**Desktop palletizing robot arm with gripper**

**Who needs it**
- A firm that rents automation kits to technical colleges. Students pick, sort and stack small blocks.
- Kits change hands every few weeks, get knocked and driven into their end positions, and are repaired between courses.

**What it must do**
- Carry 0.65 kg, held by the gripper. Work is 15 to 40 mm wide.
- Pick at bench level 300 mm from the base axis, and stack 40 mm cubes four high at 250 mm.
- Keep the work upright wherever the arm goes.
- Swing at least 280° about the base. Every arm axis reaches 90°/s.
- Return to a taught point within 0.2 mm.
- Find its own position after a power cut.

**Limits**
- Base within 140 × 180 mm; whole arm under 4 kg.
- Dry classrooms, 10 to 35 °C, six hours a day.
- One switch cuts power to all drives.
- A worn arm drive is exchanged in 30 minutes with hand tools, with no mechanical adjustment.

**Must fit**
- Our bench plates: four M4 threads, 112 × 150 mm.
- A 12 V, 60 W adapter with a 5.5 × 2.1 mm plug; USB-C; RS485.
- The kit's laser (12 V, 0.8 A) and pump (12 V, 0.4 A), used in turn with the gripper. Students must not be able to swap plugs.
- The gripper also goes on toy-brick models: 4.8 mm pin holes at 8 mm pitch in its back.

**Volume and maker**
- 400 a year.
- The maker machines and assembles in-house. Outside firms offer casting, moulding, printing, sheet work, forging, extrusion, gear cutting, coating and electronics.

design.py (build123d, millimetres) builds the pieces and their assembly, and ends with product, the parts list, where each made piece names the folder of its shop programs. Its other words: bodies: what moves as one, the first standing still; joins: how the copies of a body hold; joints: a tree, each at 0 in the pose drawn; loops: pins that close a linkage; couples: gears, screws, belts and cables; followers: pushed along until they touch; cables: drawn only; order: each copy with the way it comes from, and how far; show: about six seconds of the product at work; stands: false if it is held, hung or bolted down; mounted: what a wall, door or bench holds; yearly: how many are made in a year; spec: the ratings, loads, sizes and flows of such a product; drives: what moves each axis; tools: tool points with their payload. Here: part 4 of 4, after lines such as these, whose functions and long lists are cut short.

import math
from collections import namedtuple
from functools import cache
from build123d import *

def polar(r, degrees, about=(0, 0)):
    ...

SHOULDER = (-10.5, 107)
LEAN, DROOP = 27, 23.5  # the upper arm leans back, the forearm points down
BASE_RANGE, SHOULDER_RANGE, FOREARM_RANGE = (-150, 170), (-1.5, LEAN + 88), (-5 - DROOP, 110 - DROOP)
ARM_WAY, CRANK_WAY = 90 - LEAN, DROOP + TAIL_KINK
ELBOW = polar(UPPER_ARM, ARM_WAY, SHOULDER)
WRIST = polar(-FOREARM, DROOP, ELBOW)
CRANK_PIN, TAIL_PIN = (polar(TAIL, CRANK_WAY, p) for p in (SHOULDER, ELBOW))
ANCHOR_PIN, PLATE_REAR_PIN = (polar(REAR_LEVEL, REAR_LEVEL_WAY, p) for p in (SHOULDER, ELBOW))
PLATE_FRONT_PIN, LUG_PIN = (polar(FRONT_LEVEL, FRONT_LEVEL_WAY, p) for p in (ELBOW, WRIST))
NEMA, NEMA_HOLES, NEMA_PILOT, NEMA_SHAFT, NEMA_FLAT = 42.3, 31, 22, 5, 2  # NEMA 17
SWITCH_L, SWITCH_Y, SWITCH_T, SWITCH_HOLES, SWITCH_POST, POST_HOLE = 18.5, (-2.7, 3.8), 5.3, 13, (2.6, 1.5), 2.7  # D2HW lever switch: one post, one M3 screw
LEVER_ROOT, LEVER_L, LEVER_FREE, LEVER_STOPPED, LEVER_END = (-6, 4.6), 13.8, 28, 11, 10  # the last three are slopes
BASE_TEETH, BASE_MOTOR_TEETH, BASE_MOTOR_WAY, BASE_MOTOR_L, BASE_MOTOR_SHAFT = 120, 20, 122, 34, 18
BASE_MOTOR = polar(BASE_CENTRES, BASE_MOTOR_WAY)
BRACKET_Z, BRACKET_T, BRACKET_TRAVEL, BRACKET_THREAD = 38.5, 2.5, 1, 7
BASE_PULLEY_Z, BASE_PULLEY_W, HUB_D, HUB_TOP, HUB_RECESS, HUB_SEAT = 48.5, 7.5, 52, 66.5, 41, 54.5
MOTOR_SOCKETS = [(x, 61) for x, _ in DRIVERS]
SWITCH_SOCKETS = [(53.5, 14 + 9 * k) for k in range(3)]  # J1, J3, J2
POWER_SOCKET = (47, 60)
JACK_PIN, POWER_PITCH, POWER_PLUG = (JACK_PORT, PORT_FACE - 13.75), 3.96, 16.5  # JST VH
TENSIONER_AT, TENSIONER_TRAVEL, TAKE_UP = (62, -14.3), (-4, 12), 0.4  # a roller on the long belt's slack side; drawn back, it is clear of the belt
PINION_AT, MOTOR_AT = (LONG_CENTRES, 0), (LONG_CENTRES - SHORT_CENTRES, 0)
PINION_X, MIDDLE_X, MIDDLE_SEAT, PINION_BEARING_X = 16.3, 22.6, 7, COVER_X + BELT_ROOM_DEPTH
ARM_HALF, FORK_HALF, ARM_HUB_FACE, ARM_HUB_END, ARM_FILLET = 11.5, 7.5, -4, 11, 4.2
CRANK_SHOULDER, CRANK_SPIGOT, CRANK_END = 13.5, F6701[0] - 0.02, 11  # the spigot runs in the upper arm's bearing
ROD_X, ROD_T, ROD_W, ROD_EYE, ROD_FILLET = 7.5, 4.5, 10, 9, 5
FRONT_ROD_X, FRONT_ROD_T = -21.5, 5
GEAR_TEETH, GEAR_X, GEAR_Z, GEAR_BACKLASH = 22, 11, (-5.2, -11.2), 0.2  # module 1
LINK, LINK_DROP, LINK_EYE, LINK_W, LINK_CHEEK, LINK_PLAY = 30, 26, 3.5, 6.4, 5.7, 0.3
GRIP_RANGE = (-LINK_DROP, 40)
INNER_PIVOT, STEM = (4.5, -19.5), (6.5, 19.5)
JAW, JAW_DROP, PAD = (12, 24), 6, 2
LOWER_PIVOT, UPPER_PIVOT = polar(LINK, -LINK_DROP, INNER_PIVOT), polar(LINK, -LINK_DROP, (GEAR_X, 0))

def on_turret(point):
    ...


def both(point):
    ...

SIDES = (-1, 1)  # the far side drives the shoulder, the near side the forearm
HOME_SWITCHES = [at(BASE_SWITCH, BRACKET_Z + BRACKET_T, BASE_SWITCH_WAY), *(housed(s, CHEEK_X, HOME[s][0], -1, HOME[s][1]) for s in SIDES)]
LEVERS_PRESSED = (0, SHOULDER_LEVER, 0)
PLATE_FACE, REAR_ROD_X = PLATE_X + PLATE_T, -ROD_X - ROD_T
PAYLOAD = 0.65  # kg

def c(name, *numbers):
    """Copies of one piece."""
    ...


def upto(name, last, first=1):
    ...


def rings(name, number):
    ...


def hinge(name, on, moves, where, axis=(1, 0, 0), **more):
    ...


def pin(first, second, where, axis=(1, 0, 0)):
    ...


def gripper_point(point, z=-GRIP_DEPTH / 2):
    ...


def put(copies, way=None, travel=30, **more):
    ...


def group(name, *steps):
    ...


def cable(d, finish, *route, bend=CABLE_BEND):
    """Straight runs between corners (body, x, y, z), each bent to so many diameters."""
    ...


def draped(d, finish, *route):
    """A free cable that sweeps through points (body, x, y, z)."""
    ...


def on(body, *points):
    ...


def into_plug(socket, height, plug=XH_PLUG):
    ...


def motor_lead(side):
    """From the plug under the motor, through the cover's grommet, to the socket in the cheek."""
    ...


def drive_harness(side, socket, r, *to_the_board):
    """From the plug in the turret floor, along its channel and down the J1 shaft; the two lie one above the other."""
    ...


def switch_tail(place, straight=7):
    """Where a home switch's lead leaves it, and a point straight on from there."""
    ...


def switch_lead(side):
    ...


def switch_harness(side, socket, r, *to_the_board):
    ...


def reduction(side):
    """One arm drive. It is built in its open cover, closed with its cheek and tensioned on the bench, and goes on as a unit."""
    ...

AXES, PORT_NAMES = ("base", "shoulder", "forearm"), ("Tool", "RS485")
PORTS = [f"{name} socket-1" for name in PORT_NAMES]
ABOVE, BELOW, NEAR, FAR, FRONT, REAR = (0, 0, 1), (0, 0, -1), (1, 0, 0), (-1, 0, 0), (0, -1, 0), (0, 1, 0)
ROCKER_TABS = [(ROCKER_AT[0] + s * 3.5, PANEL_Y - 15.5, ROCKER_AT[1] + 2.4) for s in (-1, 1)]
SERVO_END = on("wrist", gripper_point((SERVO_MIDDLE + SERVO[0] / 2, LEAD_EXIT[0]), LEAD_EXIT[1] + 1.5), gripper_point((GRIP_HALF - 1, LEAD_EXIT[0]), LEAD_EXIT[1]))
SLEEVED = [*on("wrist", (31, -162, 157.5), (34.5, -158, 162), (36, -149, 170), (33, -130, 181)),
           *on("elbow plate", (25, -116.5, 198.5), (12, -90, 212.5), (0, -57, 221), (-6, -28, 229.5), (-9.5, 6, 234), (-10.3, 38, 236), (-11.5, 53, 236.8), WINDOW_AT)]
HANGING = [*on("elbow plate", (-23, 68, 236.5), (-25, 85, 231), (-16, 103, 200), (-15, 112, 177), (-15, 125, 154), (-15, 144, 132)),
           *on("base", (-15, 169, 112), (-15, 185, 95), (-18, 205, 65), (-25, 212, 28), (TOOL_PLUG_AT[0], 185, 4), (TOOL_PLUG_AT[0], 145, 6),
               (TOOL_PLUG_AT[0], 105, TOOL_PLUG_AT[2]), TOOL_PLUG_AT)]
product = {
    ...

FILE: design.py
    "joints": [
        # Homing runs to the end of each range; a stop stands 2.3 to 3.3 degrees beyond. Shoulder and forearm run back together at one speed, so that
        # the push rod keeps its angle to the crank wherever the arm lay. When one switch trips, the other axis goes on alone: that brings the angle toward 54.
        hinge("base", "base", "turret", (0, 0, HUB_TOP), ABOVE, range=list(BASE_RANGE)),
        hinge("shoulder", "turret", "upper arm", (0, *SHOULDER), range=list(SHOULDER_RANGE)),
        # the controller keeps the push rod 27 to 150 degrees from the crank, so each arm range depends on the other axis
        hinge("forearm", "turret", "crank", (0, *SHOULDER), range=list(FOREARM_RANGE), after={"shoulder": LEAN + 60}),
        hinge("gripper", "wrist", "driven link", gripper_point((GEAR_X, 0), GEAR_Z[0]), REAR, range=list(GRIP_RANGE)),
        hinge("base rotor", "base", "base rotor", (*BASE_MOTOR, BRACKET_Z), ABOVE),
        *(hinge(f"{name} {part}", "turret", f"{name} {part}", (side * MIDDLE_X, *on_turret(where)))
          for side, name in zip(SIDES, ("shoulder", "forearm")) for part, where in (("pinion", PINION_AT), ("rotor", MOTOR_AT), ("roller", TENSIONER_AT))),
        *(hinge(f"{name} switch", body, f"{name} switch", (place * Pos(*LEVER_ROOT, SWITCH_T / 2)).position, Plane(place).z_dir, range=[pressed + LEVER_END - LEVER_FREE, pressed])
          for name, body, place, pressed in zip(AXES, ("base", "turret", "turret"), HOME_SWITCHES, LEVERS_PRESSED)),
        hinge("elbow", "upper arm", "forearm", (0, *ELBOW)),
        hinge("crank pin", "crank", "push rod", (ROD_X, *CRANK_PIN)),
        hinge("anchor pin", "turret", "rear rod", (-ROD_X, *ANCHOR_PIN)),
        hinge("elbow plate", "forearm", "elbow plate", (PLATE_FACE, *ELBOW)),
        hinge("front pin", "elbow plate", "front rod", (FRONT_ROD_X, *PLATE_FRONT_PIN)),
        hinge("wrist", "forearm", "wrist", (0, *WRIST)),
        hinge("idler link", "wrist", "idler link", gripper_point((-GEAR_X, 0), GEAR_Z[0]), REAR),
        *(hinge(f"{name} inner link", "wrist", f"{name} inner link", gripper_point(p), REAR) for name, p in zip(("idler", "driven"), both(INNER_PIVOT))),
        *(hinge(f"{name} finger", f"{name} inner link", f"{name} finger", gripper_point(p), REAR) for name, p in zip(("idler", "driven"), both(LOWER_PIVOT))),
    ],
    "loops": [
        pin("push rod", "forearm", (ROD_X, *TAIL_PIN)),
        pin("rear rod", "elbow plate", (-ROD_X, *PLATE_REAR_PIN)),
        pin("front rod", "wrist", (FRONT_ROD_X, *LUG_PIN)),
        *(pin(f"{name} link", f"{name} finger", gripper_point(p, -LINK_CHEEK / 2), REAR) for name, p in zip(("idler", "driven"), both(UPPER_PIVOT))),
    ],
    "couples": [
        {"follows": "base rotor", "drive": "base", "between": ["Base motor pulley-1", "Base pulley-1"], "belt": "Base belt-1"},
        *(couple for n, name in ((1, "shoulder"), (2, "forearm")) for couple in (
            {"follows": f"{name} pinion", "drive": name, "between": [f"Pinion shaft-{n}", f"Output pulley-{n}"], "belt": f"Output belt-{n}"},
            {"follows": f"{name} roller", "drive": name, "between": [f"Tensioner bearing outer-{n}", f"Output pulley-{n}"], "belt": f"Output belt-{n}", "crossed": True},
            {"follows": f"{name} rotor", "drive": f"{name} pinion", "between": [f"Arm motor pulley-{n}", f"Middle pulley-{n}"], "belt": f"Motor belt-{n}"})),
        {"follows": "idler link", "drive": "gripper", "ratio": -1, "between": ["Idler link-1", "Driven link-1"]},
    ],
    "followers": [{"joint": f"{name} switch", "between": [f"Home switch lever-{n}", cam], "toward": 1}
                  for n, (name, cam) in enumerate(zip(AXES, ("Home dog-1", "Rear rod-1", "Push rod-1")), 1)],
    # peak: holding torque x ratio x 0.95 a belt; rated: what the stepper still pulls at full speed, and the servo's torque limit
    # The motor belts pull 58 N rated and 82 N at peak; a 3GT belt 6 wide works at up to 120 N.
    "drives": [
        {"joint": "base", "by": ["Base motor stator-1", "Base motor rotor-1"], "rated": 1.3, "peak": 1.7, "speed": 100},
        {"joint": "shoulder", "by": ["Arm motor stator-1", "Arm motor rotor-1"], "rated": 3.5, "peak": 4.9, "speed": 100},
        {"joint": "forearm", "by": ["Arm motor stator-2", "Arm motor rotor-2"], "rated": 3.5, "peak": 4.9, "speed": 100},
        {"joint": "gripper", "by": ["Servo case-1", "Servo output-1"], "rated": 0.3, "peak": 0.6, "speed": 300},
    ],
    # at the servo's torque limit each pad presses with 5.8 N at an opening of 15 and 11 N at 39; with a friction of 0.6 they hold 6.9 N or more
    "tools": [{"on": "Gripper back-1", "at": list(gripper_point((0, LOWER_PIVOT[1] - JAW_DROP - JAW[1] / 2))), "payload_kg": PAYLOAD}],
    # Rails: +12 V 5 A from the adapter, through jack, self-resetting 5 A fuse and rocker, which cuts every drive; +5 V 2 A from the board's step-down converter.
    # J1 motor 1.3 A: driver 1 (2 A rms), motor socket 1, four-core lead round the pedestal.
    # Forearm motor 1.2 A: driver 2, motor socket 2; shoulder motor 1.2 A: driver 3, motor socket 3; four cores each to a drive plug in the turret floor.
    # Home switches of J1, forearm and shoulder: controller inputs with pull-ups, switch sockets 1 to 3, two cores each; the turret's plug into its floor.
    # Gripper servo 1.3 A: +5 V and a one-wire bus, tool socket, three-core lead over the elbow plate. No brakes, encoders or fans.
    # Laser 0.8 A: +12 V and a signal. Pump 0.4 A: +12 V. Each tool's supply has its own high-side switch, and pull-downs keep these and the laser's signal
    # off until the controller drives them. Tool socket: ground, +5 V, bus, laser +12 V, laser signal, pump +12 V. RS485 socket: A, B, ground.
    # Through the J1 shaft run twelve loose silicone cores of 0.05 mm strands, with no jacket and no tie, laid untwisted at mid-travel; each group is drawn
    # as one lead, simplified. They wind round each other as the turret turns, and draw on a free loop of 250 mm in front of the pedestal.
    # The leads' ways inside turret and base, with their plugs and sockets
    "cables": [
        *(lead(side) for side in SIDES for lead in (motor_lead, switch_lead)),
        drive_harness(1, MOTOR_SOCKETS[1], 41, (35, -5, 33), (33, 22, 34.5)),
        drive_harness(-1, MOTOR_SOCKETS[2], 45, (41, -8, 31), (39, 22, 34.5)),
        switch_harness(1, SWITCH_SOCKETS[1], 48.5, (47, -10, 29)),
        switch_harness(-1, SWITCH_SOCKETS[2], 37, (33, -10, 27), (44, 12, 27)),
        cable(3.5, "black rubber", *on("base", (-42, BASE_MOTOR[1] - NEMA / 2, 9), (-42, 14, 9), (-29, 0, 22), (-19, -22, 22), (8, -29, 22), (30, -9, 22), (31, 18, 39)),
              *into_plug(MOTOR_SOCKETS[0], 39)),
        cable(2, "red plastic", *on("base", *switch_tail(HOME_SWITCHES[0], 11), (-54, -1, 30), (-41, -33, 35), (-5, -53, 35), (30, -43, 35), (51, -12, 35)), *into_plug(SWITCH_SOCKETS[0], 34)),
        *(cable(1.8, "red plastic", *on("base", tab, (*tab[:2], z)), *into_plug((POWER_SOCKET[0] + dx, POWER_SOCKET[1]), z, POWER_PLUG))
          for tab, dx, z in zip(ROCKER_TABS, (POWER_PITCH / 2, -POWER_PITCH / 2), (43, 40.5))),
        draped(2.8, "black rubber", *SERVO_END, *SLEEVED, *HANGING),
        draped(3.2, "grey plastic", *SLEEVED),
    ],
    # Service: an arm drive draws off, with its belts still tensioned, after its three cover screws, its clamp screw and its two plugs.
    # For the board and the J1 belt both drives come off, then the floor with its sockets unclipped, then the shell; the pedestal stays on the foot plate.
    "order": [
        put(c("Foot plate")), put(c("Port panel"), ABOVE), put(c("Panel screw", 1, 2), ABOVE), put(upto("Standoff", 5), ABOVE),
        group("board", put(c("Controller board")), put(upto("Stepper driver", 3) + upto("Motor socket", 3) + upto("Switch socket", 3) + c("Power socket"), ABOVE),
              put(PORTS + c("USB socket") + c("Power jack"), ABOVE)),
        put(["@board"], path=[[0, -2.5, 0], [0, 0, 50]]), put(upto("Board screw", 5), ABOVE),
        group("base drive", put(c("Pedestal")), put(rings("Base bearing", 1), ABOVE, 40), put(c("Outer sleeve"), ABOVE), put(c("Inner sleeve"), ABOVE),
              put(rings("Base bearing", 2), ABOVE), put(c("Circlip"), ABOVE),
              group("bracket", put(c("Motor bracket")), put(c("Stop screw"), ABOVE), put(c("Stop nut"), BELOW),
                    put(c("Home switch") + c("Home switch lever"), ABOVE), put(c("Switch screw"), ABOVE),
                    put(c("Base motor stator") + c("Base motor rotor"), BELOW), put(upto("Base motor screw", 3), ABOVE),
                    put(c("Base motor pulley"), ABOVE), put(c("Pulley set screw"), (*polar(1, BASE_MOTOR_WAY), 0))),
              put(["@bracket"], ABOVE, 60), put(upto("Bracket screw", 3), ABOVE),
              # the endless belt is looped on, and the motor is drawn back in its slots before its screws are tightened
              group("spindle", put(c("Base pulley")), put(c("Base shaft"), BELOW, 40), put(c("Home dog"), BELOW), put(c("Shaft liner"), BELOW, 60)),
              put(["@spindle"], ABOVE, 50), put(c("Nut spacer"), BELOW), put(c("Bearing nut"), BELOW), put(c("Base belt"), in_place="wound")),
        # the harness is drawn up through the J1 shaft, small plugs first, before the pedestal goes on
        put(["@base drive"], ABOVE, 50), put(upto("Pedestal screw", 4), BELOW), put(c("Power switch"), REAR),
        put(upto("Motor lead plug", 3) + upto("Switch lead plug", 3) + c("Power lead plug"), ABOVE, 12),
        put(c("Base shell"), ABOVE, 85), put(upto("Shell screw", 5), BELOW),
        # its sockets are snapped into the floor's roof, and its plugs led out of the side holes, before the floor goes on
        group("floor", put(c("Turret floor")), put(c("Home socket", 1, 2), BELOW), put(c("Floor dowel", 1, 2), FAR), put(c("Floor dowel", 3, 4), NEAR)),
        put(["@floor"], ABOVE), put(upto("Hub screw", 4), ABOVE), put(c("Lock screw"), FRONT),
        reduction(-1), put(["@shoulder drive"], FAR, 40), put(c("Cover screw", 2, 3), FAR), put(c("Home plug"), ABOVE, 12),
        group("linkage", put(c("Upper arm")), put(rings("Arm bearing", 1), NEAR),
              put(c("Crank"), path=[[(FORK_HALF - CRANK_END + ARM_HUB_FACE) / 2, 0, 0], [0, *polar(35, -LEAN)]]),
              group("forearm", put(c("Forearm")), put(rings("Small pivot", 3), NEAR), put(rings("Small pivot", 4), FAR)),
              put(["@forearm"], (0, *polar(1, ARM_WAY + 45)), 40),
              put(c("Elbow spacer", 1), NEAR), put(c("Elbow spacer", 2), FAR), put(rings("Large pivot", 1), NEAR), put(rings("Large pivot", 2), FAR), put(c("Elbow screw"), NEAR),
              group("levelling link", put(c("Rear rod")), put(rings("Small pivot", 1), NEAR), put(rings("Small pivot", 2), FAR),
                    put(c("Rear rod screw", 1), FAR), put(c("Small shim"), NEAR), put(c("Rod anchor"), NEAR),
                    put(c("Anchor dowel", 1, 2), FAR), put(c("Anchor dowel", 3, 4), NEAR),
                    put(c("Rear rod screw", 2), NEAR), put(c("Rod spacer"), FAR),
                    group("elbow plate", put(c("Elbow plate")), put(rings("Large pivot", 3), NEAR), put(rings("Large pivot", 4), FAR)), put(["@elbow plate"], FAR),
                    put(c("Plate screw"), FAR), put(c("Large shim", 1), NEAR)),
              put(["@levelling link"], FAR, 50),
              group("push rod", put(c("Push rod")), put(rings("Large pivot", 5) + rings("Large pivot", 8), FAR), put(c("Rod screw", 1) + c("Crank screw"), NEAR),
                    put(c("Large shim", 2, 5), FAR)),
              put(["@push rod"], NEAR)),
        put(["@linkage"], NEAR, 40), put(c("Cover screw", 1), FAR), put(c("Clamp screw", 1), REAR, 90),
        # the shaft is turned by its end screw until its square meets the crank's, in view between the cheeks
        reduction(1), put(["@forearm drive"], NEAR, 40), put(upto("Cover screw", 6, 4), NEAR), put(c("Clamp screw", 2), REAR, 90), put(c("Home plug", 2), ABOVE, 12),
        put(c("Wrist block"), FRONT, 40), put(c("Wrist pin", 1), NEAR), put(c("Wrist pin", 2), FAR), put(c("Wrist set screw", 1), ABOVE), put(c("Wrist set screw", 2), BELOW),
        group("front rod", put(c("Front rod")), put(rings("Large pivot", 6) + rings("Large pivot", 7), NEAR), put(c("Rod screw", 2, 3), FAR), put(c("Large shim", 3, 4), NEAR)),
        put(["@front rod"], FAR),
        group("gripper", put(c("Gripper front")), put(upto("Bolt insert", 3) + c("Pivot insert", 1, 2), REAR), put(c("Lead grommet"), NEAR, 8),
              put(c("Servo case") + c("Servo output"), REAR), put(c("Servo screw", 1, 2), REAR),
              put(c("Driven link"), REAR), put(c("Horn screw"), REAR),
              group("gripper back", put(c("Gripper back")), put(c("Pivot insert", 7), FRONT), put(c("Idler link"), FRONT), put(c("Short pivot", 3), FRONT)),
              put(["@gripper back"], REAR), put(c("Post screw"), REAR),
              put(c("Inner link", 1, 2), BELOW), put(c("Link pivot", 1, 2), REAR), put(c("Pivot insert", 3, 4), REAR),
              *(step for n, side, name in ((1, -1, "Idler"), (2, 1, "Driven")) for step in (
                  group(f"{name} finger", put(c(f"{name} finger")), put(c("Finger pad", n), (-side, 0, 0)), put(c("Pivot insert", n + 4), FRONT)),
                  put([f"@{name} finger"], (side, 0, -0.5)))),
              put(c("Finger pivot", 1, 2) + c("Short pivot", 1, 2), FRONT), put(c("Gripper mount"), REAR), put(c("Gripper screw", 1, 2), REAR)),
        put(["@gripper"], FRONT), put(c("Tool screw", 1, 2), ABOVE), put(c("Tool plug"), REAR),
    ],
    "show": [
        {"move": {"shoulder": 75, "forearm": 27, "gripper": -20}, "seconds": 1.2},
        {"move": {"gripper": 20}, "seconds": 0.4},
        {"move": {"shoulder": 35, "forearm": -8}, "seconds": 0.8},
        {"move": {"base": 100}, "seconds": 1.2},
        {"move": {"shoulder": 85, "forearm": 10}, "seconds": 0.8},
        {"move": {"gripper": -20}, "seconds": 0.4},
        {"move": {"base": 0, "shoulder": 0, "forearm": 0, "gripper": 0}, "seconds": 1.4},
    ],
    "stands": False,
    "mounted": ["Foot plate-1"],
    "spec": {"grams": 2900 + 110, "volts": 12, "watts": 60,  # arm and gripper
             "loads": [{"on": "Gripper back-1", "newtons": round(PAYLOAD * 9.81, 1), "way": list(BELOW)}]},
}
